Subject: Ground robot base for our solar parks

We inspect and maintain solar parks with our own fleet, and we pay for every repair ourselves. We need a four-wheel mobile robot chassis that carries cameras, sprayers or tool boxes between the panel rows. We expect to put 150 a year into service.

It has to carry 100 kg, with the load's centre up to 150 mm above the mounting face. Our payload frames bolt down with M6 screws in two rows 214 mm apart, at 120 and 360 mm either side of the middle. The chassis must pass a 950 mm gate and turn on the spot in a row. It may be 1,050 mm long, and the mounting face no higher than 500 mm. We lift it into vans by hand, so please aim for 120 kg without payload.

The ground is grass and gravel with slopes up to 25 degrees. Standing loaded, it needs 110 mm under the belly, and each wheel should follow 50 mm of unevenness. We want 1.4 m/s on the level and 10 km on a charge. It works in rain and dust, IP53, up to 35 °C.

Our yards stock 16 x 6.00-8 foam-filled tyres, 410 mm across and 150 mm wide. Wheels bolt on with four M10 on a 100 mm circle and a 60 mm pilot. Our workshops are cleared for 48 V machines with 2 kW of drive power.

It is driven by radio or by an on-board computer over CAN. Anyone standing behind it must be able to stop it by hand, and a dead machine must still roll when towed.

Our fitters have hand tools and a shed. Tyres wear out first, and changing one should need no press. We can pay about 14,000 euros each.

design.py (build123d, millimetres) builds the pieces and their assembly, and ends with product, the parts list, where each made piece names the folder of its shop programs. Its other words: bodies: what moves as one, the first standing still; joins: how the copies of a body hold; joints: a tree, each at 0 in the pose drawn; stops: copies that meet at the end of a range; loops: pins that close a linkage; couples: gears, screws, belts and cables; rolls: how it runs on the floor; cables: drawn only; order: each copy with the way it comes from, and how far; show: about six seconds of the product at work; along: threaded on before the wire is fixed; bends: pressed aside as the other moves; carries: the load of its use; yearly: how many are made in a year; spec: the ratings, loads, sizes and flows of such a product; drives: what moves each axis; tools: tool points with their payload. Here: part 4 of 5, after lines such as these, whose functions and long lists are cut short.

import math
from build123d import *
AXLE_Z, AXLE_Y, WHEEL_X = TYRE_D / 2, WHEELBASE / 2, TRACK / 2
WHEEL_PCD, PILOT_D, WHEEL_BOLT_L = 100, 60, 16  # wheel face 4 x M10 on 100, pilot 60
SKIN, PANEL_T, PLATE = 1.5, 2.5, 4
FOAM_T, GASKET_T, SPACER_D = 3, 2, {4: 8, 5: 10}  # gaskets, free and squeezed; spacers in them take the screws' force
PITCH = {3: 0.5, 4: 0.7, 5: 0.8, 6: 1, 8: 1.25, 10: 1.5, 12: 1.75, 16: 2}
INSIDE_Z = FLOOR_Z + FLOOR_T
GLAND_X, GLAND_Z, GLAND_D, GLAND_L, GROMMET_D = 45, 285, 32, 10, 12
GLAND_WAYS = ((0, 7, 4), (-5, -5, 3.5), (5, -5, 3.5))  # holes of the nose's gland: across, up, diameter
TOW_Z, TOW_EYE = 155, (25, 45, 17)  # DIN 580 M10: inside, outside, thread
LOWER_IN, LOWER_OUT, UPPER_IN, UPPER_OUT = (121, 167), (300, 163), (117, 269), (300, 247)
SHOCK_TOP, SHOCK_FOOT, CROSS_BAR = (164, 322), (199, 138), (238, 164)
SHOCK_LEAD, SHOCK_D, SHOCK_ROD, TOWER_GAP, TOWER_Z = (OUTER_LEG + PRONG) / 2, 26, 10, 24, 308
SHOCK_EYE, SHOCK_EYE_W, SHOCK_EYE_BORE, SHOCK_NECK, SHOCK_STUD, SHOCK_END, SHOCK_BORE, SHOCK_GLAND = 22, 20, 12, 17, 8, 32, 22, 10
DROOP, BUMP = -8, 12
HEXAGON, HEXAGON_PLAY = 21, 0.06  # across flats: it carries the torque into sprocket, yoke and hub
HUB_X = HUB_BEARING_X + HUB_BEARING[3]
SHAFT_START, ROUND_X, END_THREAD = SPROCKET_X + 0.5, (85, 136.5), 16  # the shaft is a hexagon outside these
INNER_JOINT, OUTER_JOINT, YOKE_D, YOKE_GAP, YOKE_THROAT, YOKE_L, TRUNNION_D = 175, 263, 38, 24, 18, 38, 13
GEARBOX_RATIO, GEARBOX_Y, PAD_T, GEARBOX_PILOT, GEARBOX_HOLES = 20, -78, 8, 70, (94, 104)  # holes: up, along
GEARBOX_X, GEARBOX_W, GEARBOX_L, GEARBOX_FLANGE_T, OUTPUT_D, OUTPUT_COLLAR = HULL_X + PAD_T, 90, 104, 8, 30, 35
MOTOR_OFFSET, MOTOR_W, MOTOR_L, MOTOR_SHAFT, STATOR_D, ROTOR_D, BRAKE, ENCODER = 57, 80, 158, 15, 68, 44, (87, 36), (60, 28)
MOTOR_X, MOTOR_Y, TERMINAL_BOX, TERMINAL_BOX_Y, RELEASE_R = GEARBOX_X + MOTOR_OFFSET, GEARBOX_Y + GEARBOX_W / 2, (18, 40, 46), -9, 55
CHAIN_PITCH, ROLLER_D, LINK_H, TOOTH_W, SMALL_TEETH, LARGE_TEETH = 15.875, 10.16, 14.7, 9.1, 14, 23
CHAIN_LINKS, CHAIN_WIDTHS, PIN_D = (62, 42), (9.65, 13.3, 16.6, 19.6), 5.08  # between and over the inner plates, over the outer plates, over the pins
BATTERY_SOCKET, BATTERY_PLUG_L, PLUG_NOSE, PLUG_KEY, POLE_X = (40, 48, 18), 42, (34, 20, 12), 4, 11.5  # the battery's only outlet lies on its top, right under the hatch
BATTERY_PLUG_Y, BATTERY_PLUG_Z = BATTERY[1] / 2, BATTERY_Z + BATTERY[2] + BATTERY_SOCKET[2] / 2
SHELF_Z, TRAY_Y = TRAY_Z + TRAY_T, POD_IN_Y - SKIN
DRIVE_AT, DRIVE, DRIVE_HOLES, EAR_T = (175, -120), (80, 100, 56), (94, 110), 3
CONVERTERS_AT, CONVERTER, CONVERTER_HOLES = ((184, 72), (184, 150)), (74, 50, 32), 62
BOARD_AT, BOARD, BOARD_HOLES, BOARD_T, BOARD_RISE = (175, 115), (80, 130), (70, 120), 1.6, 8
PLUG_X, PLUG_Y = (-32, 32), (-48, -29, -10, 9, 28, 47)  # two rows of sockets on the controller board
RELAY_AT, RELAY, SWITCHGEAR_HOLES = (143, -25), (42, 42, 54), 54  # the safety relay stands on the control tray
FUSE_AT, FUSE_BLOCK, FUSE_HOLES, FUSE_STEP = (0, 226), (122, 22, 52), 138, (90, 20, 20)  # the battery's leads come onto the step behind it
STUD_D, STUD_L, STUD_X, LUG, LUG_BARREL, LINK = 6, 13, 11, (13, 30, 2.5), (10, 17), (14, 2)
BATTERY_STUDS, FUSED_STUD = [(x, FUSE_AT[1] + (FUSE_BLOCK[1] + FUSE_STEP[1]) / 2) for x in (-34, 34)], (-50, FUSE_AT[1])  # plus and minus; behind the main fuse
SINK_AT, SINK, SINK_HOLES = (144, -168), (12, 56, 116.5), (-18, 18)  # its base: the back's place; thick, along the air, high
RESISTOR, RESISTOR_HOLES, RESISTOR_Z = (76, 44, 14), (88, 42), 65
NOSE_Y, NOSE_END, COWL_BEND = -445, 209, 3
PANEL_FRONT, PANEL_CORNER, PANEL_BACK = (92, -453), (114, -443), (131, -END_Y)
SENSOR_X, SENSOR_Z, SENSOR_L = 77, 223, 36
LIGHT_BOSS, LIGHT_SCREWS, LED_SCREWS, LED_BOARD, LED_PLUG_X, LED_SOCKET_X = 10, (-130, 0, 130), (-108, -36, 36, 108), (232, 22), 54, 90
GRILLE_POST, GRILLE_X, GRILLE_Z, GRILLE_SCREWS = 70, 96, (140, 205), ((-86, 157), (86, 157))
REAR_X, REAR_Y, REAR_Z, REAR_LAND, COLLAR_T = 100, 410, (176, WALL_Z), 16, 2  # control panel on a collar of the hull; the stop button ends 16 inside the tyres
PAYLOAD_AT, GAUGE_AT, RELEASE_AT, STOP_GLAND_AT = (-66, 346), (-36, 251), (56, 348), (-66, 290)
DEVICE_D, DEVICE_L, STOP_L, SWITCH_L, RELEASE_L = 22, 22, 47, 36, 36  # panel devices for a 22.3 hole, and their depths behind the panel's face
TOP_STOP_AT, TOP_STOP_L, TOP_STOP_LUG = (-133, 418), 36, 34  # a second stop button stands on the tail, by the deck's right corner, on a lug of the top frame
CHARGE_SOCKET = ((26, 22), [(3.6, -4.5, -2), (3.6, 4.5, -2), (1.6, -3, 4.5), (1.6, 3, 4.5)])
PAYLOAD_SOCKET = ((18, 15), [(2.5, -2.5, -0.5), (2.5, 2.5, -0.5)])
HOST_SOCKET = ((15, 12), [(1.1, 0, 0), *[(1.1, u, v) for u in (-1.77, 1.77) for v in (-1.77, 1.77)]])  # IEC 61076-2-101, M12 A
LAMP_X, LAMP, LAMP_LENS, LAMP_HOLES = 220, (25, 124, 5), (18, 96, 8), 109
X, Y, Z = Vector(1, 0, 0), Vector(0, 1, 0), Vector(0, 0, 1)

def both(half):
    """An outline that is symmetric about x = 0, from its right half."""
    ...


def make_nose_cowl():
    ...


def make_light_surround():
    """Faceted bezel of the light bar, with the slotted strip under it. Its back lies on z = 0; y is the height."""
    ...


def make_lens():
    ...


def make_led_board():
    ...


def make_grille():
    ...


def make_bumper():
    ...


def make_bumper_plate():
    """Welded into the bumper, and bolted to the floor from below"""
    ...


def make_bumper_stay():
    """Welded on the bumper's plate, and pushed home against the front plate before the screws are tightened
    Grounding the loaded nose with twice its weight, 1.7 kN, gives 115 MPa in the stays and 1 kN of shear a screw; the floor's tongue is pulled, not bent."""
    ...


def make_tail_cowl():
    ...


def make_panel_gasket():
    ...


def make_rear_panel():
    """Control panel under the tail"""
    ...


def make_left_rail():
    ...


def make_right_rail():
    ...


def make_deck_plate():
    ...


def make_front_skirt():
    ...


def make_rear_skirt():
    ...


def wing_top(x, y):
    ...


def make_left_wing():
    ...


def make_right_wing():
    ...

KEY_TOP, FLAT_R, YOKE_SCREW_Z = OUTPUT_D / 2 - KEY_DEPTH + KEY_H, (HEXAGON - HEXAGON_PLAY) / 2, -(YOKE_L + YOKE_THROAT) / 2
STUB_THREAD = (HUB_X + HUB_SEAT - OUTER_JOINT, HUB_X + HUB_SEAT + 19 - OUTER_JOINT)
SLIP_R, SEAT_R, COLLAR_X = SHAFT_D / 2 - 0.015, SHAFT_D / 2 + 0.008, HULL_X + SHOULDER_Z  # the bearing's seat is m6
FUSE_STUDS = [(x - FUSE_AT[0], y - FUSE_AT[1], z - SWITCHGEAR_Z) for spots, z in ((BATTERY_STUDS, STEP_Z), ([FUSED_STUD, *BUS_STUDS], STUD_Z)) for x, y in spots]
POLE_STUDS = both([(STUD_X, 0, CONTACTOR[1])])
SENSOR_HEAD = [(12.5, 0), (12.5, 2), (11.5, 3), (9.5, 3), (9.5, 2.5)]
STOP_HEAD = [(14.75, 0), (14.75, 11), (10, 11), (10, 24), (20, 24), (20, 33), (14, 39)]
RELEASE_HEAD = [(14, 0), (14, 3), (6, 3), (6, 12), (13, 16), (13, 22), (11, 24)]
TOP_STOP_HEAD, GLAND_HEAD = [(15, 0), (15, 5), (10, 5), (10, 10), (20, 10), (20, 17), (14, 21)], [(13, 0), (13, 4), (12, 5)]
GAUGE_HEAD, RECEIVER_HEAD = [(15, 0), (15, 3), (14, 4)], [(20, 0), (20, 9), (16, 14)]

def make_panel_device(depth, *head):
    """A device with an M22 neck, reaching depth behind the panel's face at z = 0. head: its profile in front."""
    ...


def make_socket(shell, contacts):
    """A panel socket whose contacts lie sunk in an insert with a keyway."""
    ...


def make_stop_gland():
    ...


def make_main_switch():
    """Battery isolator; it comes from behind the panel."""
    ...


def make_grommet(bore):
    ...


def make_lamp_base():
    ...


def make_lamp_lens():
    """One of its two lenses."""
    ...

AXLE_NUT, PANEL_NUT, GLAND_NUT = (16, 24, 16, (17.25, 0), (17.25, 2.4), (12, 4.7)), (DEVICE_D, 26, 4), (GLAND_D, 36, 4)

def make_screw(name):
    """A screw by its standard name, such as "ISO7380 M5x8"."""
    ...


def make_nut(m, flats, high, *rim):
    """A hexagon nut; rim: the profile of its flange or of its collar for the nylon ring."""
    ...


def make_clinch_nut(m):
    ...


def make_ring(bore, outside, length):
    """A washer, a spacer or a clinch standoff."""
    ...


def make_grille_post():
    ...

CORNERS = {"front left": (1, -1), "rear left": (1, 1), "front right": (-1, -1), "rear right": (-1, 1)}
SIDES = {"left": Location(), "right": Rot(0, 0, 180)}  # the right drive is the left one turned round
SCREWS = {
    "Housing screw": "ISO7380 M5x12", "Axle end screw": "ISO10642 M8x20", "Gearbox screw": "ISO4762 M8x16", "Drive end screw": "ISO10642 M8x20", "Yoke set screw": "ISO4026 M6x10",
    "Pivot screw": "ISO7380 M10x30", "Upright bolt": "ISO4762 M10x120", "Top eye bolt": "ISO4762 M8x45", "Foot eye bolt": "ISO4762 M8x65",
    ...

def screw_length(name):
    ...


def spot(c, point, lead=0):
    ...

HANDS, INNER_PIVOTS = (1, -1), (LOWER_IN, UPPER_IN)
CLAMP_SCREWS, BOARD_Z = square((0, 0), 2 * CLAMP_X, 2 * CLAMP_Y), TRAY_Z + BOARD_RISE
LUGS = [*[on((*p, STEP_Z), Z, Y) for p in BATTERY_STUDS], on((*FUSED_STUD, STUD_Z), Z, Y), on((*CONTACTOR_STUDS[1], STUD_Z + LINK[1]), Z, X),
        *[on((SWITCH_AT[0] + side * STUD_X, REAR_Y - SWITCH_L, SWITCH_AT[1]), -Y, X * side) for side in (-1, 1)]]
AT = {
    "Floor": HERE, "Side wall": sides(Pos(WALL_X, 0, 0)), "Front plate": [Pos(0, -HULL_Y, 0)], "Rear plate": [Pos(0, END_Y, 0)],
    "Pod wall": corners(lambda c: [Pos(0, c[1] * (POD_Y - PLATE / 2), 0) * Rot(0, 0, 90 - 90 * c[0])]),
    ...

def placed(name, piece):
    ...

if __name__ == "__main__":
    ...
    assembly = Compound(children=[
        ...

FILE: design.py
        *placed("Nose panel screw", make_screw(SCREWS["Nose panel screw"])),  # Nose panel screw
        *placed("Ultrasonic sensor", make_panel_device(SENSOR_L, *SENSOR_HEAD)),  # Ultrasonic sensor
        *placed("Sensor nut", make_nut(*PANEL_NUT)),  # Sensor nut
        *placed("Nose cowl", make_nose_cowl()),  # Nose cowl
        *placed("Tail cowl", make_tail_cowl()),  # Tail cowl
        *placed("Cowl screw", make_screw(SCREWS["Cowl screw"])),  # Cowl screw
        *placed("Light surround", make_light_surround()),  # Light surround
        *placed("Lens", make_lens()),  # Lens
        *placed("LED board", make_led_board()),  # LED board
        *placed("LED board screw", make_screw(SCREWS["LED board screw"])),  # LED board screw
        *placed("Light grommet", make_grommet(4)),  # Light grommet
        *placed("Light screw", make_screw(SCREWS["Light screw"])),  # Light screw
        *placed("Grille post", make_grille_post()),  # Grille post
        *placed("Grille", make_grille()),  # Grille
        *placed("Grille screw", make_screw(SCREWS["Grille screw"])),  # Grille screw
        *placed("Bumper", make_bumper()),  # Bumper
        *placed("Bumper plate", make_bumper_plate()),  # Bumper plate
        *placed("Bumper stay", make_bumper_stay()),  # Bumper stay
        *placed("Bumper screw", make_screw(SCREWS["Bumper screw"])),  # Bumper screw
        *placed("Rear panel", make_rear_panel()),  # Rear panel
        *placed("Panel gasket", make_panel_gasket()),  # Panel gasket
        *placed("Panel spacer", make_ring(4.3, SPACER_D[4], GASKET_T)),  # Panel spacer
        *placed("Rear panel screw", make_screw(SCREWS["Rear panel screw"])),  # Rear panel screw
        *placed("Stop button", make_panel_device(STOP_L, *STOP_HEAD)),  # Stop button
        *placed("Main switch", make_main_switch()),  # Main switch
        *placed("Battery gauge", make_panel_device(DEVICE_L, *GAUGE_HEAD)),  # Battery gauge
        *placed("Charging socket", make_socket(*CHARGE_SOCKET)),  # Charging socket
        *placed("Radio receiver", make_panel_device(DEVICE_L, *RECEIVER_HEAD)),  # Radio receiver
        *placed("Payload socket", make_socket(*PAYLOAD_SOCKET)),  # Payload socket
        *placed("Host socket", make_socket(*HOST_SOCKET)),  # Host socket
        *placed("Brake release", make_panel_device(RELEASE_L, *RELEASE_HEAD)),  # Brake release
        *placed("Stop gland", make_stop_gland()),  # Stop gland
        *placed("Top stop button", make_panel_device(TOP_STOP_L, *TOP_STOP_HEAD)),  # Top stop button
        *placed("Top stop nut", make_nut(*PANEL_NUT)),  # Top stop nut
        *placed("Panel nut", make_nut(*PANEL_NUT)),  # Panel nut
        *placed("Left rail", make_left_rail()),  # Left rail
        *placed("Right rail", make_right_rail()),  # Right rail
        *placed("Deck plate", make_deck_plate()),  # Deck plate
        *placed("Front skirt", make_front_skirt()),  # Front skirt
        *placed("Rear skirt", make_rear_skirt()),  # Rear skirt
        *placed("Left wing", make_left_wing()),  # Left wing
        *placed("Right wing", make_right_wing()),  # Right wing
        *placed("Skirt screw", make_screw(SCREWS["Skirt screw"])),  # Skirt screw
        *placed("Wing clinch nut", make_clinch_nut(5)),  # Wing clinch nut
        *placed("Wing screw", make_screw(SCREWS["Wing screw"])),  # Wing screw
        *placed("Rail screw", make_screw(SCREWS["Rail screw"])),  # Rail screw
        *placed("Lamp base", make_lamp_base()),  # Lamp base
        *placed("Blue lens", make_lamp_lens()),  # Blue lens
        *placed("Red lens", make_lamp_lens()),  # Red lens
        *placed("Lamp nut", make_clinch_nut(4)),  # Lamp nut
        *placed("Lamp screw", make_screw(SCREWS["Lamp screw"])),  # Lamp screw
    ])


# ---------------------------------------------------------------- pieces

BLACK, GRAPHITE, YELLOW = "#141416 paint", "#34343c paint", "#efbb4a paint"
S235, S355, DC01, BAR, SHEET_ALU = "mild steel S235", "structural steel S355", "steel DC01", "aluminium 6061-T6", "aluminium 5052-H32"
LOWER_ARM, UPPER_ARM = ["Lower outer leg", "Lower prong", "Lower inner leg", "Cross bar", "Lower web"], ["Upper outer leg", "Upper prong", "Upper inner leg", "Upper web"]
MADE = [
    (S235, BLACK, ["Floor", "Floor bar", "Cable shelf", "Gearbox pad", "Pod rail", "Pod ledge", "Switch ledge", "Panel collar", "Panel frame"]),
    (S235, "zinc steel", ["Tensioner stirrup"]), (S235, GRAPHITE, ["Bumper", "Bumper plate", "Bumper stay"]),
    (S355, BLACK, ["Side wall", "Front plate", "Rear plate", "Pod wall", "Shock tower", "Top frame", *LOWER_ARM, *UPPER_ARM]),
    (SHEET_ALU, YELLOW, ["Nose cowl", "Nose panel", "Tail cowl"]), (SHEET_ALU, BLACK, ["Pod cover", "Rear panel"]), (DC01, BLACK, ["Grille"]),
    (SHEET_ALU, GRAPHITE, ["Left wing", "Right wing", "Front skirt", "Rear skirt"]), (DC01, "zinc steel", ["Rim half"]),
    ("aluminium 6063-T6", "#e4e6ea paint", ["Left rail", "Right rail"]), (SHEET_ALU, "#eef1f4 paint", ["Deck plate"]),
    (SHEET_ALU, "aluminium", ["Hatch", "Chain guard", "Clamp bar", "Control tray", "Supply tray", "Switch tray", "Tray shim"]), (BAR, BLACK, ["Upright", "Bearing housing"]),
    ("steel C45", BLACK, ["Hub"]), ("alloy steel 42CrMo4", "zinc steel", ["Inner shaft", "Long chain spindle", "Short chain spindle"]),
    ("stainless steel 303", "stainless steel", ["Pivot sleeve"]), ("aluminium 6063-T6", "aluminium", ["Heat sink"]), ("copper", "tin", ["Bus link"]),
    ("PA12", "#17171a plastic", ["Light surround"]), ("acrylic", "#ffffff plastic", ["Lens"]), ("foam", "black rubber", ["Hatch gasket", "Pod gasket", "Panel gasket"]), ("rubber EPDM", "black rubber", ["Battery pad"]),
    ("FR4", "green plastic", ["Controller board"]), ("FR4", "white plastic", ["LED board"]),
]
STANDARD = {
    **SCREWS, "Pivot nut": "ISO7040 M10", "Upright nut": "ISO7040 M10", "Top eye nut": "ISO7040 M8", "Foot eye nut": "ISO7040 M8", "Rim nut": "ISO7040 M6", "Tow eye nut": "ISO7040 M10",
    "Rail nut": "CLINCH M6", "Grille nut": "CLINCH M6", "Pod nut": "CLINCH M5", "Guard nut": "CLINCH M5", "Tray nut": "CLINCH M5", "Wing clinch nut": "CLINCH M5", "Shelf nut": "CLINCH M4", "Lamp nut": "CLINCH M4",
    "Switchgear nut": "CLINCH M4", "Terminal nut": "ISO7040 M6", "Board post": "STANDOFF M3x8",
}
# Screws without a lock nut get thread-locker. It seals the threads that enter the hull, and a flange sealant the bearing housings and inner pivots; neither is listed as a join
SCREW_FINISH = dict.fromkeys(["Housing screw", "Top eye bolt", "Foot eye bolt", "Tray screw", "Pod screw", "Grille screw", "Skirt screw", "Rail screw", "Rear panel screw", "Hatch screw", "Cowl screw",
                              "Draw screw", "Sink screw", "Ledge screw", "Fan screw", "Pivot screw"], "zinc steel")
SCREW_FINISH |= dict.fromkeys(["Pivot nut", "Upright nut", "Top eye nut", "Foot eye nut"], "blackened steel")


def bought(name, material, finish, grams, *threads, **more):
    return {"bought": name, "material": material, "finish": finish, "grams": grams, **({"threads": list(threads)} if threads else {}), **more}


def thread(male, d, start, end, pitch=None):
    return {"male": male, "d": d, "pitch": pitch or PITCH[d], "from": list(start), "to": list(end)}


def set_screw_hole(outside, inside, z):
    return thread(False, 6, (outside / 2, 0, z), (inside, 0, z))


def stud_threads(spots, way=1):
    return [thread(True, STUD_D, (x, y, z), (x, y, z + way * STUD_L)) for x, y, z in spots]


def device(name, finish, grams, depth):
    return bought(name, "PA6", finish, grams, thread(True, DEVICE_D, (0, 0, 0), (0, 0, -depth), 1.5))


# At the wheels of one side: 4.55 N m x 32.9 x 0.85 = 127 N m at 1.37 m/s, and 218 for seconds (43 A); on the level 2400 rpm give 1.57 m/s.
# Each brake holds 115 N m, 135 with the gears' friction, against 101 at 25 degrees. With the load's centre up to 150 above the rails, the whole has its centre 374 high
# and, with 15 of dive, 245 behind the front axle: it tips when (sin slope + braking in g) / cos slope passes 0.655. So the controller reads the slope from its tilt sensor
# and limits the speed, and every stop is a ramp of 1 s from whatever speed it has; a start takes as long or longer. With no reading it keeps to 0.15 m/s.
#   slope, degrees                5     10    15    20    25    30
#   speed, m/s                    1.57  1.2   0.8   0.55  0.35  0.15
#   the ramp, g                   0.16  0.12  0.08  0.06  0.04  0.02
#   asked of the 0.655            0.25  0.3   0.35  0.42  0.51  0.6
#   W a side, going down          135   206   205   186   146   74
# If the power fails, the brakes alone stop it from these speeds. That asks 0.63 at 25 degrees, so the uphill wheels can lift as they bite, and come down again.
RATED_TORQUE, PEAK_TORQUE, WHEEL_SPEED = 127, 218, 435
GEARED_MOTOR = "brushless motor 48 V 1 kW 2100 rpm (2400 at most) with right-angle hypoid gearbox 20:1, spring brake 24 V 3.5 N m with hand release and 1024-line encoder"
CARDAN = "telescopic cardan half-shaft 38 mm, 250 N m, with sealed needle bearings, hexagon bore 21 and stub axle 25 mm"
# Pumped up for its load, the shock absorber stands as drawn: 540 N empty, 1130 N with 100 kg. It then closes at 1670 N a wheel, nearly three times the standing load.
SHOCK = "air shock absorber with oil damping, filling valve and bump stop, 26 mm, stroke 26, eyes 8 mm; at 10 of sag 540 N (14 bar) to 1300 N (34 bar), closed 3.2 times as much"
WARNING_LAMP = "LED warning lamp, red and blue, 24 V 3 W"
WHEEL_BEARING = "sealed double-row angular-contact wheel bearing DAC25520037, 25 x 52 x 37, greased for life"
IDLER, TRAY_SEAL = "idler sprocket 10B-1, 14 teeth, on a sealed ball bearing, bore 16, 18.3 wide", "bonded seal M5, 5.7 x 10 x 1, steel ring with an NBR lip"
BUSH = bought("flanged plain bearing bush, steel-backed PTFE, 15 x 17 x 9", "steel", "grey steel", 4.8)
CIRCLIP = bought("bore circlip DIN 472 52 x 2, groove 55 x 2.15", "spring steel", "blackened steel", 8.8, flexible=True)
SHAFT_WASHER, SPACER = bought("countersunk shaft end washer 9 x 36 x 6, steel", "steel", "blackened steel", 42), bought("round spacer 4.3 x 8 x 2, aluminium", "aluminium", "aluminium", 0.2)
M22_NUT = bought("hex lock nut M22x1.5, 26 across flats, 4 high", "brass", "nickel", 7, thread(False, DEVICE_D, (0, 0, 0), (0, 0, PANEL_NUT[2]), 1.5))
BOUGHT = {
    "Tyre": bought("flat-free tyre 16 x 6.00-8, foam-filled, with standard wire beads for a two-piece rim 8 x 5.50", "rubber", "black rubber", 4600),
    "Wheel bolt": bought("serrated hexagon flange bolt DIN 6921 M10 x 16, class 10.9, zinc flake", "steel", "zinc steel", 25, thread(True, 10, (0, 0, 0), (0, 0, -WHEEL_BOLT_L))),
    "Shock head": bought(SHOCK, "aluminium", BLACK, 25, thread(True, 8, (0, 0, -SHOCK_NECK), (0, 0, -SHOCK_NECK - SHOCK_STUD))),
    "Shock body": bought(SHOCK, "aluminium", "#8c9fe0 paint", 145, thread(False, 8, (0, 0, -SHOCK_NECK), (0, 0, -SHOCK_NECK - SHOCK_STUD - 2))),
    "Shock rod": bought(SHOCK, "steel", "blackened steel", 130),
    "Top eye sleeve": bought(SHOCK, "steel", "blackened steel", 13), "Foot eye sleeve": bought(SHOCK, "steel", "blackened steel", 26), "Shock buffer": bought(SHOCK, "rubber NBR", "black rubber", 2),
    "Lower bush": BUSH, "Upper bush": BUSH, "Hub circlip": CIRCLIP, "Shaft circlip": CIRCLIP,
    "Bar plug": bought("flush rubber plug for a tube with a 19 bore", "rubber EPDM", "black rubber", 1.7),
    "Inner yoke": bought(CARDAN, "steel", "blackened steel", 160, set_screw_hole(YOKE_D, HEXAGON / 2, YOKE_SCREW_Z)), "Cardan cross": bought(CARDAN, "steel", "steel", 70),
    "Cardan sleeve": bought(CARDAN, "steel", "blackened steel", 250), "Cardan slider": bought(CARDAN, "steel", "blackened steel", 160),
    "Stub axle": bought(CARDAN, "steel", "blackened steel", 330, thread(True, 16, (0, 0, -STUB_THREAD[0]), (0, 0, -STUB_THREAD[1]))),
    "Axle nut": bought("serrated flange nut M16, class 8, black zinc-nickel, DIN 6923", "steel", "blackened steel", 52, thread(False, 16, (0, 0, 0), (0, 0, 16))),
    "Hub bearing inner ring": bought(WHEEL_BEARING, "bearing steel 100Cr6", "steel", 120), "Hub bearing outer ring": bought(WHEEL_BEARING, "bearing steel 100Cr6", "steel", 190),
    "Shaft bearing inner ring": bought(WHEEL_BEARING, "bearing steel 100Cr6", "steel", 120), "Shaft bearing outer ring": bought(WHEEL_BEARING, "bearing steel 100Cr6", "steel", 190),
    "Shaft seal": bought("rotary shaft seal 30 x 40 x 5, type AS, nbr", "rubber NBR", "black rubber", 6),
    "Sprocket spacer": bought("ground spacer ring 25 x 34 x 6, steel", "steel", "steel", 20), "Axle end washer": SHAFT_WASHER, "Drive end washer": SHAFT_WASHER,
    "Drive key": bought("parallel key DIN6885 A 8 x 7 x 45, steel C45", "steel C45", "steel", 19),
    "Axle sprocket": bought("sprocket 10B-1, 23 teeth, hexagon bore 21", "steel C45", "blackened steel", 930),
    "Drive sprocket": bought("double sprocket for two chains 10B-1, 14 teeth, bore 30, keyway 8", "steel C45", "blackened steel", 690),
    **{name: bought(f"roller chain 10B-1, simplex, {links} pitches, with self-lubricating bushes", "steel", "grey steel", round(14.6 * links)) for name, links in zip(("Long chain", "Short chain"), CHAIN_LINKS)},
    "Roller core": bought(IDLER, "bearing steel 100Cr6", "steel", 40), "Tensioner sprocket": bought(IDLER, "bearing steel 100Cr6", "steel", 190),
    "Roller circlip": bought("shaft circlip DIN 471 16 x 1, groove 15.2 x 1.1", "spring steel", "blackened steel", 0.7, flexible=True),
    "Tensioner washer": bought("conical washer DIN 6796 for M10, 10.5 x 23 x 2.5, drawn to 10 kN", "steel", "blackened steel", 6.5),
    "Draw screw seal": bought("self-centring bonded seal M8, 8.2 x 14 x 1, steel ring with an NBR lip", "steel", "zinc steel", 0.7),
    "Tow eye": bought("eye bolt DIN 580 M10, zinc plated", "steel", "zinc steel", 105, thread(True, 10, (0, 0, 0), (0, 0, -TOW_EYE[2]))),
    "Gearbox housing": bought(GEARED_MOTOR, "aluminium", "aluminium", 1500),
    "Gearbox output": bought(GEARED_MOTOR, "steel", "steel", 1400, thread(False, 8, (0, 0, SHAFT_START - GEARBOX_X), (0, 0, SHAFT_START - GEARBOX_X + END_THREAD))),
    "Motor case": bought(GEARED_MOTOR, "aluminium", BLACK, 1350), "Motor stator": bought(GEARED_MOTOR, "steel", "copper", 1700), "Motor rotor": bought(GEARED_MOTOR, "steel", "steel", 1400),
    "Motor brake": bought(GEARED_MOTOR, "steel", "zinc steel", 950), "Motor encoder": bought(GEARED_MOTOR, "PA6", "black plastic", 120),
    "Battery": bought("lithium battery pack 48 V 30 Ah with protection board (BMS, 60 A, 150 A for 10 s), thermistor, charging pilot, carrying strap, and a keyed socket for 2 poles and 4 fused auxiliary contacts",
                      "ABS", "#27408b plastic", 10500),
    "Battery plug": bought("battery plug 48 V 110 A, keyed and touch-safe, with 2 crimped poles for 16 mm2 and 4 auxiliary contacts 20 A", "PC", "#2f7fd0 plastic", 60),
    "Cable lug": bought("tubular crimp lug 16 mm2 for an M6 stud, tinned, with a shrink sleeve", "copper", "tin", 8),
    "Servo drive": bought("servo drive 48 V, 25 A, 70 A peak, CAN, with precharge, braking chopper, two STO inputs, input for a timed quick stop and a switch for the 24 V brake", "aluminium", BLACK, 520),
    "Brake resistor": bought("flat wire-wound braking resistor 4.7 ohm, 500 W on a heat sink at 150 C, aluminium case, with leads and thermal switch", "aluminium", "aluminium", 150),
    "Sink screw seal": bought("self-centring bonded seal M5, 5.2 x 10 x 1, steel ring with an FKM lip", "steel", "zinc steel", 0.4),
    "Safety relay": bought("two-channel safety relay 24 V 3 W, with instant and delayed (1.1 s) contacts 6 A, feedback input, and a reset input that starts on a pulse of +24 V", "PA6", "#e8c21a plastic", 150),
    "Fan": bought("fan 24 V 9 W, 120 x 120 x 25, 220 m3/h, IP55, with finger guard", "PBT-GF30", "black plastic", 180),
    "Inlet filter": bought("louvred fan filter 120 x 120 x 10 with mat, IP54", "ABS", "black plastic", 45),
    "Outlet filter": bought("self-adhesive vent filter 84 x 106 x 3, water-repellent mesh, IP54", "PA6", "black plastic", 12),
    "Converter 24 V": bought("DC-DC converter 48 V to 24 V, 10 A, short-circuit proof", "aluminium", "aluminium", 260),
    "Converter 12 V": bought("DC-DC converter 48 V to 12 V, 15 A, short-circuit proof", "aluminium", "aluminium", 260),
    "Fuse block": bought("fuse and distribution block 58 V, main fuse 80 A, two drive fuses 40 A, branch fuse 15 A, five M6 studs, three keyed outlets", "PBT-GF30", "black plastic", 180, *stud_threads(FUSE_STUDS)),
    "Contactor": bought("DC contactor 48 V 150 A, coil 24 V 4 W, with a mirror contact", "PA6", "black plastic", 200, *stud_threads(POLE_STUDS)),
    "Main switch": bought("battery isolator switch 48 V 150 A, 22 mm neck, IP67", "PA6", "#c0281e plastic", 110, thread(True, DEVICE_D, (0, 0, -PANEL_T), (0, 0, 8), 1.5),
                          *stud_threads(both([(STUD_X, 0, -SWITCH_L)]), -1)),
    "Stop button": device("emergency stop button 22 mm, 40 mm head, twist release, 2 NC, IP66", "#d01f1a plastic", 55, 15),
    "Battery gauge": device("battery gauge 48 V for a 22 mm hole, IP67", "black plastic", 18, 15),
    "Top stop button": device("low emergency stop button 22 mm, 40 mm head, twist release, 2 NC, with a sealed back and a lead, IP67", "#d01f1a plastic", 45, 15),
    "Stop gland": device("flat cable gland M22x1.5 for a cable of 5, IP66", "black plastic", 6, GLAND_L), "Top stop nut": M22_NUT,
    "Brake release": device("pull knob with twist lock for two Bowden cables, with 2 NC contacts that its first 2 mm force open, 22 mm neck, IP66", "#e8c21a plastic", 65, 15),
    "Radio receiver": device("remote control receiver 2.4 GHz, 5 V, in an aerial puck, IP67, with two contacts that the handset's stop button or a lost link opens", "black plastic", 30, 15),
    "Charging socket": device("charging socket, bayonet shell 26 mm, 2 contacts 60 V 15 A and 2 pilot contacts, 22 mm neck, IP67", "#2f7fd0 plastic", 30, 15),
    "Payload socket": device("payload socket, screw shell 18 mm, 2 contacts 12 V 15 A, 22 mm neck, IP67", "black plastic", 25, 15),
    "Host socket": device("CAN socket M12 A, 5 contacts, 22 mm neck, IP67", "black plastic", 25, 15),
    "Ultrasonic sensor": device("ultrasonic distance sensor M22, 24 V 1 W, IP67", "#101018 plastic", 25, 20), "Sensor nut": M22_NUT, "Panel nut": M22_NUT,
    "Nose gland": bought("flat cable gland M32x1.5, IP66, with a sealing insert for 3 cables of 4 / 3.5 / 3.5", "PA6", "black plastic", 14, thread(True, GLAND_D, (0, 0, 0), (0, 0, GLAND_L), 1.5)),
    "Gland nut": bought("hex lock nut M32x1.5, 36 across flats, 4 high", "brass", "nickel", 11, thread(False, GLAND_D, (0, 0, 0), (0, 0, 4), 1.5)),
    "Pod grommet": bought("slit cable grommet, hole 12, bore 3.5, sheet 1.5", "rubber EPDM", "black rubber", 1, flexible=True),
    "Light grommet": bought("slit cable grommet, hole 12, bore 4, sheet 1.5", "rubber EPDM", "black rubber", 1, flexible=True),
    "Tray seal ring": bought(TRAY_SEAL, "steel", "zinc steel", 0.3), "Tray seal lip": bought(TRAY_SEAL, "rubber NBR", "black rubber", 0.03),
    "Pod spacer": bought("round spacer 5.3 x 10 x 2, aluminium", "aluminium", "aluminium", 0.3), "Hatch spacer": SPACER, "Ledge spacer": SPACER, "Panel spacer": SPACER,
    "Grille post": bought("male-female hexagon standoff M6 x 70 + 10, 10 across flats, steel", "steel", "blackened steel", 47,
                          thread(True, 6, (0, 0, 0), (0, 0, -10)), thread(False, 6, (0, 0, GRILLE_POST), (0, 0, GRILLE_POST - 12))),
    "Lamp base": bought(WARNING_LAMP, "PC", "black plastic", 45), "Blue lens": bought(WARNING_LAMP, "PC", "#4fb4e6 plastic", 10), "Red lens": bought(WARNING_LAMP, "PC", "#d8504a plastic", 10),
}
PIECES = {name: {"folder": name.lower().replace(" ", "_"), "material": material, "finish": finish} for material, finish, names in MADE for name in names}
PIECES["Clamp pad"] = PIECES["Battery pad"]
PIECES |= {name: {"bought": size, **({"finish": SCREW_FINISH[name]} if name in SCREW_FINISH else {})} for name, size in STANDARD.items()} | BOUGHT


# ---------------------------------------------------------------- bodies, joints and order of assembly

def copies(name, part=0, parts=1):
    """The names of a piece's copies, or of those in one corner (parts = 4) or on one side (parts = 2)."""
    each = len(AT[name]) // parts
    return [f"{name}-{part * each + k + 1}" for k in range(each)]


def place_of(copy):
    name, number = copy.rsplit("-", 1)
    return AT[name][int(number) - 1]


def numbers(v):
    return [round(u, 4) + 0.0 for u in v]


def way_of(copy, way):
    return (place_of(copy) * Pos(way)).position - place_of(copy).position


def put(names, travel, way=Z, then=()):
    """Steps for copies that don't touch each other; each comes in along way of its own axes. then: the rest of its way from outside."""
    ways = {}
    for copy in names:
        ways.setdefault(tuple(numbers(way_of(copy, way))), []).append(copy)
    return [step for direction, some in ways.items() for step in bring(some, Vector(direction), travel, *then)]


def bring(names, way, travel, *then):
    """One step for a unit or a group that comes in along way of the robot's axes."""
    return [{"put": names, "path": [numbers(move) for move in (way * travel, *then)]} if then else {"put": names, "from": numbers(way), "travel": travel}]


def screw_in(name, part=0, parts=1, pick=slice(None), then=()):
    return put(copies(name, part, parts)[pick], screw_length(name) + 2, then=then)


def group(name, first, *steps):
    return [{"group": name, "steps": [{"put": first}, *[step for some in steps for step in some]]}]


def hinge(name, on_body, moves, at, axis, **more):
    return {"name": name, "type": "hinge", "on": on_body, "moves": moves, "at": numbers(at), "axis": numbers(axis), **more}


def join(how, these, those):
    """Pairs of copies, one to one or all to one."""
    return [[a, b, how] for a, b in zip(these, those * len(these) if len(those) == 1 else those)]


bodies, joins, joints, loops, couples, stops, bends, drives = {"hull": ["Floor-1"]}, [], [], [], [], [], [], []

# The hull is welded in a jig, whose bars line up the pivot holes and whose gauges hold each fork's gap to 0.1. Its clinch nuts are pressed in before, and plugged for coating.
order = [{"put": ["Floor-1"]}] + put(copies("Pod nut"), 5, then=[Z * 30])
order += group("front plate", ["Front plate-1"], put(copies("Grille nut"), 6)) + group("top frame", ["Top frame-1"], put(copies("Rail nut"), 6))
order += put(copies("Floor bar") + copies("Side wall"), 20) + put(copies("Switch ledge"), 115) + put(copies("Cable shelf"), 115) + put(copies("Gearbox pad"), 20) + bring(["@front plate"], -Y, 20) + put(["Rear plate-1"], 20, Y)
order += put(copies("Pod wall"), 20) + put(copies("Pod rail"), 20, X) + put(copies("Pod ledge"), 25) + put(copies("Shock tower"), 80)
order += put(copies("Panel collar"), 20, X) + put(["Panel frame-1"], 20, -Z) + bring(["@top frame"], Z, 20)
order += put(["Tow eye-1"], 20) + put(["Tow eye nut-1"], 20) + put(["Nose gland-1"], 80, -Z) + put(["Gland nut-1"], 80, then=[Z * 200])
joins += join("press", copies("Pod nut"), ["Floor-1"]) + join("press", copies("Grille nut"), ["Front plate-1"]) + join("press", copies("Rail nut"), ["Top frame-1"])
joins += join("weld", [c for name in ("Floor bar", "Side wall", "Front plate", "Rear plate", "Pod wall") for c in copies(name)], ["Floor-1"])
joins += join("weld", [c for name in ("Side wall", "Front plate", "Rear plate", "Shock tower", "Panel collar", "Panel frame") for c in copies(name)], ["Top frame-1"])
joins += join("weld", ["Rear plate-1", "Panel frame-1", "Panel collar-2"], ["Panel collar-1"]) + join("weld", ["Rear plate-1", "Panel frame-1"], ["Panel collar-2"])
for s in range(2):
    on_wall = [c for name in ("Pod wall", "Gearbox pad", "Pod ledge", "Cable shelf", "Switch ledge") for c in copies(name, s, 2)]
    joins += join("weld", ["Front plate-1", "Rear plate-1", *copies("Shock tower"), *on_wall], copies("Side wall", s, 2))
    joins += join("weld", copies("Pod wall", s, 2), copies("Pod rail", s, 2))

# Each corner: inner shaft, shock absorber, wishbones, half-shaft, upright and hub.
wheel_steps = []

for k, (corner, c) in enumerate(CORNERS.items()):
    def of(*names):
        return [copy for name in names for copy in copies(name, k, 4)]

    out, end, lift = X * c[0], Y * c[1], -Y * c[0]
    sleeves, screws, nuts = of("Pivot sleeve"), of("Pivot screw"), of("Pivot nut")
    links = {
        "inner shaft": of("Inner shaft", "Shaft bearing inner ring", "Sprocket spacer", "Axle sprocket", "Axle end washer", "Axle end screw", "Inner yoke", "Yoke set screw"),
        "lower arm": of(*LOWER_ARM, "Bar plug", "Lower bush", "Foot eye sleeve", "Foot eye bolt", "Foot eye nut"), "upper arm": of(*UPPER_ARM, "Upper bush"),
        "upright": of("Upright", "Hub bearing outer ring", "Hub circlip", "Upright bolt", "Upright nut") + sleeves[2:4] + sleeves[6:],
        "shock body": of("Shock body", "Shock head"), "shock rod": of("Shock rod", "Shock buffer"),
        "inner cross": of("Cardan cross")[:1], "cardan sleeve": of("Cardan sleeve"), "cardan slider": of("Cardan slider"), "outer cross": of("Cardan cross")[1:],
        "wheel": of("Tyre", "Rim half", "Rim screw", "Rim nut", "Wheel bolt", "Hub", "Axle nut", "Stub axle", "Hub bearing inner ring"),
    }
    body = {link: f"{corner} {link}" for link in links}
    bodies |= {body[link]: names for link, names in links.items()}
    inner_joint, outer_joint, shock_axis = spot(c, (INNER_JOINT, AXLE_Z)), spot(c, (OUTER_JOINT, AXLE_Z)), (spot(c, SHOCK_FOOT) - spot(c, SHOCK_TOP)).normalized()
    joints += [
        hinge(body["lower arm"], "hull", body["lower arm"], spot(c, LOWER_IN), lift, range=[DROOP, BUMP], holds_by=of("Shock body", "Shock rod")),
        hinge(body["upper arm"], "hull", body["upper arm"], spot(c, UPPER_IN), lift),
        hinge(body["upright"], body["lower arm"], body["upright"], spot(c, LOWER_OUT), lift),
        hinge(body["wheel"], body["upright"], body["wheel"], spot(c, (HUB_X, AXLE_Z)), X),
        hinge(body["shock body"], "hull", body["shock body"], spot(c, SHOCK_TOP, SHOCK_LEAD), lift),
        {**hinge(body["shock rod"], body["shock body"], body["shock rod"], spot(c, SHOCK_FOOT, SHOCK_LEAD), shock_axis), "type": "slide"},
        hinge(body["inner shaft"], "hull", body["inner shaft"], spot(c, (COLLAR_X, AXLE_Z)), X),
        hinge(body["inner cross"], body["inner shaft"], body["inner cross"], inner_joint, Z),
        hinge(body["cardan sleeve"], body["inner cross"], body["cardan sleeve"], inner_joint, Y),
        {**hinge(body["cardan slider"], body["cardan sleeve"], body["cardan slider"], (inner_joint + outer_joint) / 2, out), "type": "slide"},
        hinge(body["outer cross"], body["cardan slider"], body["outer cross"], outer_joint, Y),
    ]
    loops += [{"between": [body[a], body[b]], "at": numbers(at), "axis": numbers(axis)} for a, b, at, axis in (
        ("upper arm", "upright", spot(c, UPPER_OUT), Y), ("shock rod", "lower arm", spot(c, SHOCK_FOOT, SHOCK_LEAD), Y),
        *[("outer cross", "wheel", outer_joint + Z * side * (YOKE_D + YOKE_GAP) / 4, Z) for side in (-1, 1)])]
    stops += [{"joint": body["lower arm"], "at": angle, "between": of("Shock body", "Shock rod")} for angle in (DROOP, BUMP)]
    bends += [of("Shock buffer", "Shock body")]
    side = list(SIDES)[k // 2]
    (follows, sprocket, teeth), (leads, mate, mate_teeth) = ((body["inner shaft"], *of("Axle sprocket"), LARGE_TEETH), (f"{side} drive", f"Drive sprocket-{k // 2 + 1}", SMALL_TEETH))[::c[1]]
    couples += [{"follows": follows, "drive": leads, "ratio": mate_teeth / teeth, "between": [sprocket, mate], "belt": f"{'Long' if c[0] == c[1] else 'Short'} chain-{k // 2 + 1}"}]

    outer_leg, prong, inner_leg, bar, lower_web = of(*LOWER_ARM)
    elbow, upper_prong, upper_inner, upper_web = of(*UPPER_ARM)
    joins += join("weld", [outer_leg, prong, inner_leg], [bar]) + join("weld", [upper_prong, upper_inner], [elbow])
    joins += join("weld", [inner_leg, prong, bar], [lower_web]) + join("weld", [elbow, upper_prong, upper_inner], [upper_web])
    joins += join("press", of("Lower bush", "Upper bush"), [outer_leg, inner_leg, prong, inner_leg, elbow, upper_inner, upper_prong, upper_inner])
    joins += join("press", of("Shaft bearing inner ring"), of("Inner shaft")) + join("press", of("Shaft bearing outer ring", "Shaft seal"), of("Bearing housing"))
    joins += join("press", of("Hub bearing outer ring"), of("Upright")) + join("press", of("Bar plug"), [bar]) + join("press", of("Rim half"), of("Tyre"))

    # The bearing is pressed in by its outer ring, and the shaft into it while its inner rings are borne from behind.
    order += group(f"{corner} cartridge", of("Bearing housing"), bring(of("Shaft bearing inner ring", "Shaft bearing outer ring"), -out, 45), put(of("Shaft circlip"), 10),
                   put(of("Inner shaft"), 90), put(of("Shaft seal"), 35), put(of("Sprocket spacer"), 42, -Z))
    order += bring([f"@{corner} cartridge"], out, 50) + screw_in("Housing screw", k, 4)
    order += bring(of("Axle sprocket"), -out, 45, -end * 30, Z * 260) + put(of("Axle end washer"), 10) + screw_in("Axle end screw", k, 4)
    order += bring(of("Top eye sleeve", "Shock head", "Shock body", "Shock rod", "Shock buffer", "Foot eye sleeve"), out, 35) + screw_in("Top eye bolt", k, 4) + put(of("Top eye nut"), 14)
    order += group(body["lower arm"], [bar], bring([prong], end, 55), bring([outer_leg], end, 12), bring([inner_leg], -end, 12), bring([lower_web], Z, 30),
                   put(of("Bar plug", "Lower bush"), 12), put(sleeves[:4], 14, -Z))
    order += bring([f"@{body['lower arm']}"], out, 120) + put(screws[:1], 32) + put(screws[1:2], 32, then=[out * 160])
    order += put(nuts[:1], 16, then=[out * 30, -Z * 90]) + put(nuts[1:2], 16, then=[-Z * 20, out * 30, -Z * 70]) + screw_in("Foot eye bolt", k, 4) + put(of("Foot eye nut"), 15)
    order += group(body["upper arm"], [elbow], put([upper_prong], 10, X), put([upper_inner], 10, -Z), bring([upper_web], -Z, 20), put(of("Upper bush"), 12), put(sleeves[4:], 14, -Z))
    order += bring([f"@{body['upper arm']}"], out, 140) + put(screws[2:3], 32) + put(screws[3:], 32, then=[out * 160])
    order += put(nuts[2:3], 50, then=[out * 30, Z * 150]) + put(nuts[3:], 16, then=[out * 30, Z * 150])
    order += bring(of("Inner yoke", "Cardan cross", "Cardan sleeve", "Cardan slider", "Stub axle"), out, 30) + screw_in("Yoke set screw", k, 4)
    order += group(body["upright"], of("Upright"), bring(of("Hub bearing inner ring", "Hub bearing outer ring"), out, 45), put(of("Hub circlip"), 10))
    order += bring([f"@{body['upright']}"], out, 75) + screw_in("Upright bolt", k, 4) + put(of("Upright nut"), 14) + put(of("Hub"), 40) + put(of("Axle nut"), 22)
    wheel_steps += group(body["wheel"], of("Tyre"), put(of("Rim half"), 80), screw_in("Rim screw", k, 4), put(of("Rim nut"), 20))
    wheel_steps += bring([f"@{body['wheel']}"], out, 100) + put(of("Wheel bolt"), WHEEL_BOLT_L + 2)

# The chains' tensioners. When the chains are on, and in service, each is drawn down its slot by its screw under the floor; no cover comes off for that.
# The draw screw pulls against the chain and the spring washer's friction, and a locking patch keeps it set; the patch and its seal's lip are left out
for k, (core, roller) in enumerate(zip(copies("Roller core"), copies("Tensioner sprocket"))):
    s, chain = k // 2, ("Long", "Short")[k % 2]
    name, out = f"{list(SIDES)[s]} {chain.lower()} tensioner", X * HANDS[s]
    bodies[name] = [roller]
    joints += [hinge(name, "hull", name, place_of(roller).position, X)]
    couples += [{"follows": name, "drive": f"{list(SIDES)[s]} drive", "between": [roller, f"Drive sprocket-{s + 1}"], "belt": f"{chain} chain-{s + 1}", "crossed": True}]
    order += group(name, [f"{chain} chain spindle-{s + 1}"], bring([core, roller], -out, 25), put(copies("Roller circlip", k, 4), 6)) + bring([f"@{name}"], -out, 62, Z * 260)
    order += put(copies("Tensioner stirrup", k, 4), 160) + put(copies("Tensioner washer", k, 4), 160) + put(copies("Tensioner screw", k, 4), 160)
    order += put(copies("Draw screw seal", k, 4), 10) + screw_in("Draw screw", k, 4)

# Each side: outlet filters, geared motor, chains, and the braking resistor, which is laid on its heat sink with thermal paste.
for s, side in enumerate(SIDES):
    def of(*names):
        return [copy for name in names for copy in copies(name, s, 2)]

    out = X * HANDS[s]
    bodies |= {f"{side} drive": of("Gearbox output", "Drive key", "Drive sprocket", "Drive end washer", "Drive end screw"), f"{side} rotor": of("Motor rotor")}
    joints += [hinge(f"{side} drive", "hull", f"{side} drive", place_of(*of("Gearbox output")).position, X),
               hinge(f"{side} rotor", "hull", f"{side} rotor", place_of(*of("Motor rotor")).position, Y * HANDS[s])]
    couples += [{"follows": f"{side} rotor", "drive": f"{side} drive", "ratio": GEARBOX_RATIO * HANDS[s], "between": of("Motor rotor", "Gearbox output"), "unit": True}]
    # One motor turns both wheels of its side through the two chains; it is listed once, at the front wheel
    drives += [{"joint": f"front {side} wheel", "by": of("Motor stator", "Motor rotor"), "rated": RATED_TORQUE, "peak": PEAK_TORQUE, "speed": WHEEL_SPEED, "brake": True}]
    joins += join("glue", of("Outlet filter"), of("Pod wall"))
    order += put(of("Outlet filter"), 10, then=[Z * 20, out * 120])
    order += bring(of("Gearbox housing", "Gearbox output", "Motor case", "Motor stator", "Motor rotor", "Motor brake", "Motor encoder"), out, 60, Z * 20, out * 140)
    order += screw_in("Gearbox screw", s, 2, then=[out * 140]) + put(of("Drive key"), 5, then=[-out * 60, Z * 200])
    order += put(of("Drive sprocket"), 60, -Z, [Z * 220]) + put(of("Drive end washer"), 10) + screw_in("Drive end screw", s, 2)
    # Each chain is laid round its sprockets and closed with a connecting link, which is drawn like the others
    order += [{"put": [chain], "in_place": "wound"} for chain in of("Long chain", "Short chain")]
    order += group(f"{side} resistor", of("Heat sink"), put(of("Brake resistor"), 10), screw_in("Resistor screw", s, 2)) + bring([f"@{side} resistor"], Z, 260)
    order += put(of("Sink screw seal"), 10) + screw_in("Sink screw", s, 2)

# Fan, switchgear, battery bay and trays.
order += put(["Fan-1"], 80, -Z) + put(["Inlet filter-1"], 80) + screw_in("Fan screw")
joins += join("press", copies("Switchgear nut"), ["Switch tray-1"])
order += group("switchgear", ["Switch tray-1"], put(copies("Switchgear nut"), 5), put(["Fuse block-1", "Contactor-1"], 10), screw_in("Switchgear screw"),
               put(copies("Bus link"), STUD_L + 2), put(copies("Terminal nut")[:3], STUD_L))
order += bring(["@switchgear"], Z, 8, -Y * 8, Z * 120) + screw_in("Switch tray screw")
for s, side in enumerate(SIDES):
    joins += join("press", copies("Guard nut", s, 2), copies("Chain guard", s, 2))
    order += group(f"{side} guard", copies("Chain guard", s, 2), put(copies("Guard nut", s, 2), 5)) + bring([f"@{side} guard"], Z, 260) + screw_in("Guard screw", s, 2)
joins += join("glue", copies("Battery pad"), ["Battery-1"]) + join("glue", copies("Clamp pad"), copies("Clamp bar"))
for s, (name, units) in enumerate((("Control tray", ["Safety relay-1"]), ("Supply tray", ["Converter 24 V-1", "Converter 12 V-1"]))):
    shelf = slice(6, None) if s else slice(6)
    clinched = copies("Tray nut", s, 2) + copies("Shelf nut")[shelf]
    posts = [] if s else copies("Board post")
    joins += join("press", clinched + posts, copies(name))
    order += group(name, copies(name), put(clinched, 5), put(posts, 10, -Z), put(copies("Servo drive", s, 2) + units, 10), screw_in("Shelf screw", pick=shelf),
                   [] if s else put(["Controller board-1"], 10) + screw_in("Board screw"))
    order += bring([f"@{name}"], Z, 160) + put(copies("Tray shim", s, 2), 100)
    for seal in zip(copies("Tray seal ring", s, 2), copies("Tray seal lip", s, 2)):
        order += put(seal, 5)
    order += screw_in("Tray screw", s, 2)

# The main switch's leads go in with the control panel. The other lugs are bolted down from above while the battery is out, and its plug goes in last.
joins += join("glue", ["Panel gasket-1", *copies("Panel spacer")], ["Rear panel-1"]) + join("press", ["Battery plug-1"], ["Battery-1"])
order += group("control panel", ["Rear panel-1"], put(["Panel gasket-1"], 10), put(copies("Panel spacer"), 6, -Z),
               put(["Stop button-1", "Battery gauge-1", "Charging socket-1", "Radio receiver-1", "Payload socket-1", "Host socket-1", "Brake release-1", "Stop gland-1"], STOP_L + 2),
               put(["Main switch-1"], 28, -Z), put(copies("Panel nut"), STOP_L), put(copies("Cable lug")[4:], STUD_L + 2), put(copies("Terminal nut")[7:], STUD_L))
order += bring(["@control panel"], Y, 60) + screw_in("Rear panel screw") + put(copies("Cable lug")[:4], 90) + put(copies("Terminal nut")[3:7], 90)
order += group("battery", ["Battery-1"], put(copies("Battery pad"), 10, -Z)) + bring(["@battery"], Z, 260)
for k in (1, 2):
    order += group(f"clamp {k}", [f"Clamp bar-{k}"], put([f"Clamp pad-{k}"], 10, -Z)) + bring([f"@clamp {k}"], Z, 40)
order += screw_in("Clamp screw") + bring(["Battery plug-1"], Y, PLUG_NOSE[1] + 2, Z * 40)

# Covers, nose, tail, deck and wheels. In service the deck comes off with 8 screws, and the hatch over battery, fuses and chains with 14 more;
# with a side's wheels off, its pod's cover gives motor, drive and boards. Each lamp's lead parts at a plug under its wing.
for s, side in enumerate(SIDES):
    joins += join("glue", copies("Pod gasket", s, 2) + copies("Pod spacer", s, 2) + copies("Ledge spacer", s, 2), copies("Pod cover", s, 2))
    order += group(f"{side} cover", copies("Pod cover", s, 2), put(copies("Pod gasket", s, 2), 20, (-X - Z).normalized()), put(copies("Pod spacer", s, 2) + copies("Ledge spacer", s, 2), 6, -Z),
                   put(copies("Pod grommet", s, 2), 10))
    order += bring([f"@{side} cover"], (X * HANDS[s] + Z).normalized(), 8, X * HANDS[s] * 15, Z * 260)
joins += join("glue", ["Hatch gasket-1", *copies("Hatch spacer")], ["Hatch-1"])
order += screw_in("Pod screw") + screw_in("Ledge screw") + group("hatch", ["Hatch-1"], put(["Hatch gasket-1"], 10, -Z), put(copies("Hatch spacer"), 6, -Z)) + bring(["@hatch"], Z, 10) + screw_in("Hatch screw")
order += group("nose panel", ["Nose panel-1"], put(copies("Ultrasonic sensor"), SENSOR_L + 2), put(copies("Sensor nut"), SENSOR_L)) + bring(["@nose panel"], -Y, 80) + put(copies("Nose panel screw"), 110)
order += put(copies("Grille post"), 12) + bring(["Grille-1"], -Z, 80) + screw_in("Grille screw")
order += group("bumper", ["Bumper-1"], put(["Bumper plate-1"], 20, -Z), put(copies("Bumper stay"), 35)) + bring(["@bumper"], -Y, 80) + screw_in("Bumper screw")
order += group("light bar", ["Light surround-1"], put(["LED board-1"], 15), screw_in("LED board screw"), put(["Lens-1"], 10))
order += group("nose", ["Nose cowl-1"], put(["Light grommet-1"], 10), bring(["@light bar"], -Y, 10), screw_in("Light screw")) + bring(["@nose"], -Y, 240)
order += put(["Tail cowl-1"], 80) + screw_in("Cowl screw") + put(["Top stop button-1"], TOP_STOP_L + 2) + put(["Top stop nut-1"], TOP_STOP_L)
wings = ["Left wing-1", "Right wing-1"]
for s, side in enumerate(SIDES):
    clinched = copies("Wing clinch nut", s, 2) + copies("Lamp nut", s, 2)
    joins += join("press", clinched, [wings[s]]) + join("glue", [f"Blue lens-{s + 1}", f"Red lens-{s + 1}"], [f"Lamp base-{s + 1}"])
    order += group(f"{side} wing", [wings[s]], put(clinched, 4), bring([f"{name}-{s + 1}" for name in ("Lamp base", "Blue lens", "Red lens")], Z, 10), screw_in("Lamp screw", s, 2))
order += group("deck", ["Deck plate-1"], put(["Left rail-1"], 10, X), put(["Right rail-1"], 10, -X), put(["Front skirt-1"], 40), put(["Rear skirt-1"], 40), screw_in("Skirt screw"),
               bring(["@left wing"], X, 10), bring(["@right wing"], -X, 10), screw_in("Wing screw"))
order += bring(["@deck"], Z, 50) + screw_in("Rail screw") + wheel_steps
joins += [["Bumper plate-1", "Bumper-1", "weld"], ["Lens-1", "Light surround-1", "glue"]] + join("weld", copies("Bumper stay"), ["Bumper plate-1"])
joins += join("glue", ["Left rail-1", "Right rail-1"], ["Deck plate-1"])


# ---------------------------------------------------------------- cables

def cable(d, colour, *path, bend=3.5):
    """A cable along straight runs, rounded at each corner to so many diameters."""
    path = [Vector(p) for p in path]
    ways = [(b - a).normalized() for a, b in zip(path, path[1:])]
    through = [(path[0], ways[0])]
    for corner, before, after in zip(path[1:], ways, ways[1:]):
        back = bend * d * math.tan(math.radians(before.get_angle(after)) / 2)
        through += [(corner - before * back, before), (corner + after * back, after)]
    return {"d": d, "finish": f"{colour} rubber", "through": [["hull", numbers(p), numbers(way)] for p, way in through + [(path[-1], ways[-1])]]}


def rise(start, z):
    """From a terminal straight up to the height z."""
    return start, (*start[:2], z)


def plug(row, k):
    return BOARD_AT[0] + PLUG_X[row], BOARD_AT[1] + PLUG_Y[k], BOARD_Z + BOARD_T


def run(x, z, *ys):
    """Straight along y."""
    return [(x, y, z) for y in ys]


def behind(at, y, depth=DEVICE_L):
    """Into the back of a small device of the control panel."""
    return run(*at, y, REAR_Y - depth)


def lug_end(k):
    """Where a lead leaves its lug."""
    return tuple((LUGS[k] * Pos(LUG[1], 0, LUG_BARREL[0] / 2)).position)


def battery_lead(k):
    """From a pole of the battery's plug in a loop down to its lug; the loop gives the plug its way out."""
    (x, y, z), pole = lug_end(k), math.copysign(POLE_X, BATTERY_STUDS[k][0])
    return *run(pole, BATTERY_PLUG_Z, PLUG_BACK, LOOP_Y), *run(x, z, LOOP_Y, y)


def switch_lead(k, y):
    """From a lug of the main switch through the shock towers, as far as y."""
    x, back, z = lug_end(k)
    return (x, back, z), *run(math.copysign(SWITCH_LANE, x), z, back, y)


def bulkhead(k, *ys):
    """Through a hole of the nose's gland."""
    return run(GLAND_X + GLAND_WAYS[k][0], GLAND_Z + GLAND_WAYS[k][1], *ys)


def sensor_lead(k, y, x):
    """Through the gland, and over the fan to a sensor."""
    return *bulkhead(k, y, -385), (x, -385, GLAND_Z + GLAND_WAYS[k][1]), *run(x, SENSOR_Z, -385, SENSOR_Y)


def signal(k, lane, y):
    """From the controller's inner row into a lane along the left wall."""
    return *rise(plug(0, k), SIGNAL_Z), *run(lane, SIGNAL_Z, plug(0, k)[1], y)


def crossing(k, y):
    """From the controller's outer row round the battery's front end into the right pod, so that the battery lifts out freely."""
    lane, turn, back, pod_lane = 82 - 8 * k, 8 * k - 246, 8 * k - 193, 10 * k - 226
    return *rise(plug(1, k), CROSSING_Z), *run(lane, CROSSING_Z, plug(1, k)[1], turn), *run(-lane, CROSSING_Z, turn, back), *run(pod_lane, CROSSING_Z, back, y)


def motor_cables(hand):
    """Phases (3 x 6 mm2), brake, encoder and braking resistor, up through the tray to the drive."""
    x, top, face = MOTOR_X + (MOTOR_W + TERMINAL_BOX[0]) / 2, AXLE_Z + TERMINAL_BOX[1] / 2, DRIVE_AT[1] + DRIVE[1] / 2
    lead, front = (SINK_AT[0] - RESISTOR[2] / 2, SINK_AT[1] - 14, INSIDE_Z + RESISTOR_Z + RESISTOR[0] / 2), DRIVE_AT[1] - DRIVE[1] / 2
    runs = ((12, "orange", [*rise((x - 2, -18, top), 290), (x - 8, face, 290)]), (4, "black", [*rise((x, -4, top), 303), *run(190, 303, -36, face)]),
            (5, "green", [*rise((x, 7, top), 311), *run(175, 311, -30, face)]), (6, "white", [*rise(lead, 250), (142, -195, 268), *run(142, 312, -195, front)]))
    return [cable(d, colour, *[(hand * u, hand * v, z) for u, v, z in path]) for d, colour, path in runs]


def bowden(hand):
    """From a brake's release up through the tray, and through the wall into its lane."""
    seat = (hand * MOTOR_X, hand * (MOTOR_Y + MOTOR_L), AXLE_Z + RELEASE_R)
    return seat, *rise((seat[0], hand * 10, seat[2]), BOWDEN_Z), (hand * 72, hand * 10, BOWDEN_Z)


POWER_Z, SIGNAL_Z, CROSSING_Z, BOWDEN_Z, BRANCH_Z, FEED_X, SAFETY_X = 322, 333, 345, 352, 333, 52, 80
DRIVE_X, DRIVE_TOP, CONVERTER_TOP = DRIVE_AT[0] - DRIVE[0] / 2, SHELF_Z + DRIVE[2], SHELF_Z + CONVERTER[2]
LAMP_Z, SENSOR_Y, PLUG_BACK, LOOP_Y, SWITCH_LANE = wing_top(LAMP_X, 0).Z, PANEL_FRONT[1] + SENSOR_L, BATTERY_PLUG_Y + BATTERY_PLUG_L, 306, 73
FUSE_FRONT, RELAY_SIDE, RELAY_TOP = FUSE_AT[1] - FUSE_BLOCK[1] / 2, RELAY_AT[0] - RELAY[0] / 2, SHELF_Z + RELAY[2]
LED_WIRE_Y, CONVERTER_YS = NOSE_Y - LIGHT_BOSS + 2.5, [-y for x, y in CONVERTERS_AT]

# 48 V, 80 A, 16 mm2: battery's plug, main fuse, main switch, contactor, a link to the distribution block; from there a 40 A fuse and 2 x 6 mm2 for each servo drive (25 A, 43 A for seconds).
# 48 V, 15 A, 2.5 mm2: from between switch and contactor through a second link and the branch fuse to both converters.
# 24 V, 10 A, 1.5 mm2: converter to the controller board. Its 2 A fuse feeds light bar, lamps, sensors and fan, and makes 5 V for the receiver;
#   its 4 A fuse feeds the safety relay, and through that the contactor's coil, the drives' logic and both brakes (0.85 A each).
# 12 V, 15 A, 2.5 mm2: converter to the payload socket. The charging socket (15 A, 2.5 mm2) and the gauge go through the plug's auxiliary contacts to the battery's protection board.
#   The charging socket is dead until the charger's plug bridges its pilot contacts; the board then shuts the main outlet, so that the robot can't drive off on its cord.
# Each motor has a phase cable, an encoder cable and a brake cable to its servo drive; the controller commands both drives over CAN, and takes its orders from the receiver or the host socket.
# Each drive's chopper puts up to 670 W into its resistor when the battery is full, cold or cut off. The longest descent gives 206 W a side, and warms the heat sink by 55 K.
# Both stop buttons, the brake release and the receiver have two contacts each; in two chains these go to the safety relay. Its instant contact starts the drives' stop ramp of 1 s.
#   1.1 s later its delayed contacts open both STO inputs, the brakes' 24 V and the contactor's coil, whatever the programs do. It resets only if the contactor's mirror contact
#   has closed, on a pulse of +24 V that the controller gives when the handset's start key is pressed.
# The pull knob opens both brakes without power, so that the robot can be pushed or towed. While it is out, both chains are open and the drives can't be armed.
# The fan moves about 110 m3/h through its filters, which carries off 600 W at 16 K; the battery lies upstream of motors and drives.
# The other cables end in keyed plugs and are tied to the shelves, and each lamp's lead has a loop to lift the deck by; these plugs, ties and loops are left out
cables = [
    cable(8.5, "red", *battery_lead(0), bend=3.3),  # battery plus
    cable(8.5, "black", *battery_lead(1), bend=3.3),  # battery minus
    cable(8.5, "red", *switch_lead(4, 308), (FUSED_STUD[0], 272, lug_end(2)[2]), lug_end(2)),  # main fuse to main switch
    cable(8.5, "red", *switch_lead(5, 322), (SWITCH_LANE, *lug_end(3)[1:]), lug_end(3)),  # main switch to contactor
    cable(11, "black", *run(FEED_X, POWER_Z, FUSE_FRONT, -150), (DRIVE_X, -150, POWER_Z)),  # left drive, two cores
    cable(11, "black", *run(-FEED_X, POWER_Z, FUSE_FRONT, 120), (-DRIVE_X, 120, POWER_Z)),  # right drive, two cores
    cable(8, "black", *run(-FEED_X, BRANCH_Z, FUSE_FRONT, -82), *rise((-168, -82, CONVERTER_TOP), BRANCH_Z)[::-1]),  # 24 V converter, two cores
    cable(8, "black", *run(-205, 290, CONVERTER_YS[0] - CONVERTER[1] / 2, CONVERTER_YS[1] + CONVERTER[1] / 2)),  # on to the 12 V converter
    cable(8, "black", *rise((-168, -140, CONVERTER_TOP), PAYLOAD_AT[1]), *behind(PAYLOAD_AT, -140)),  # payload socket
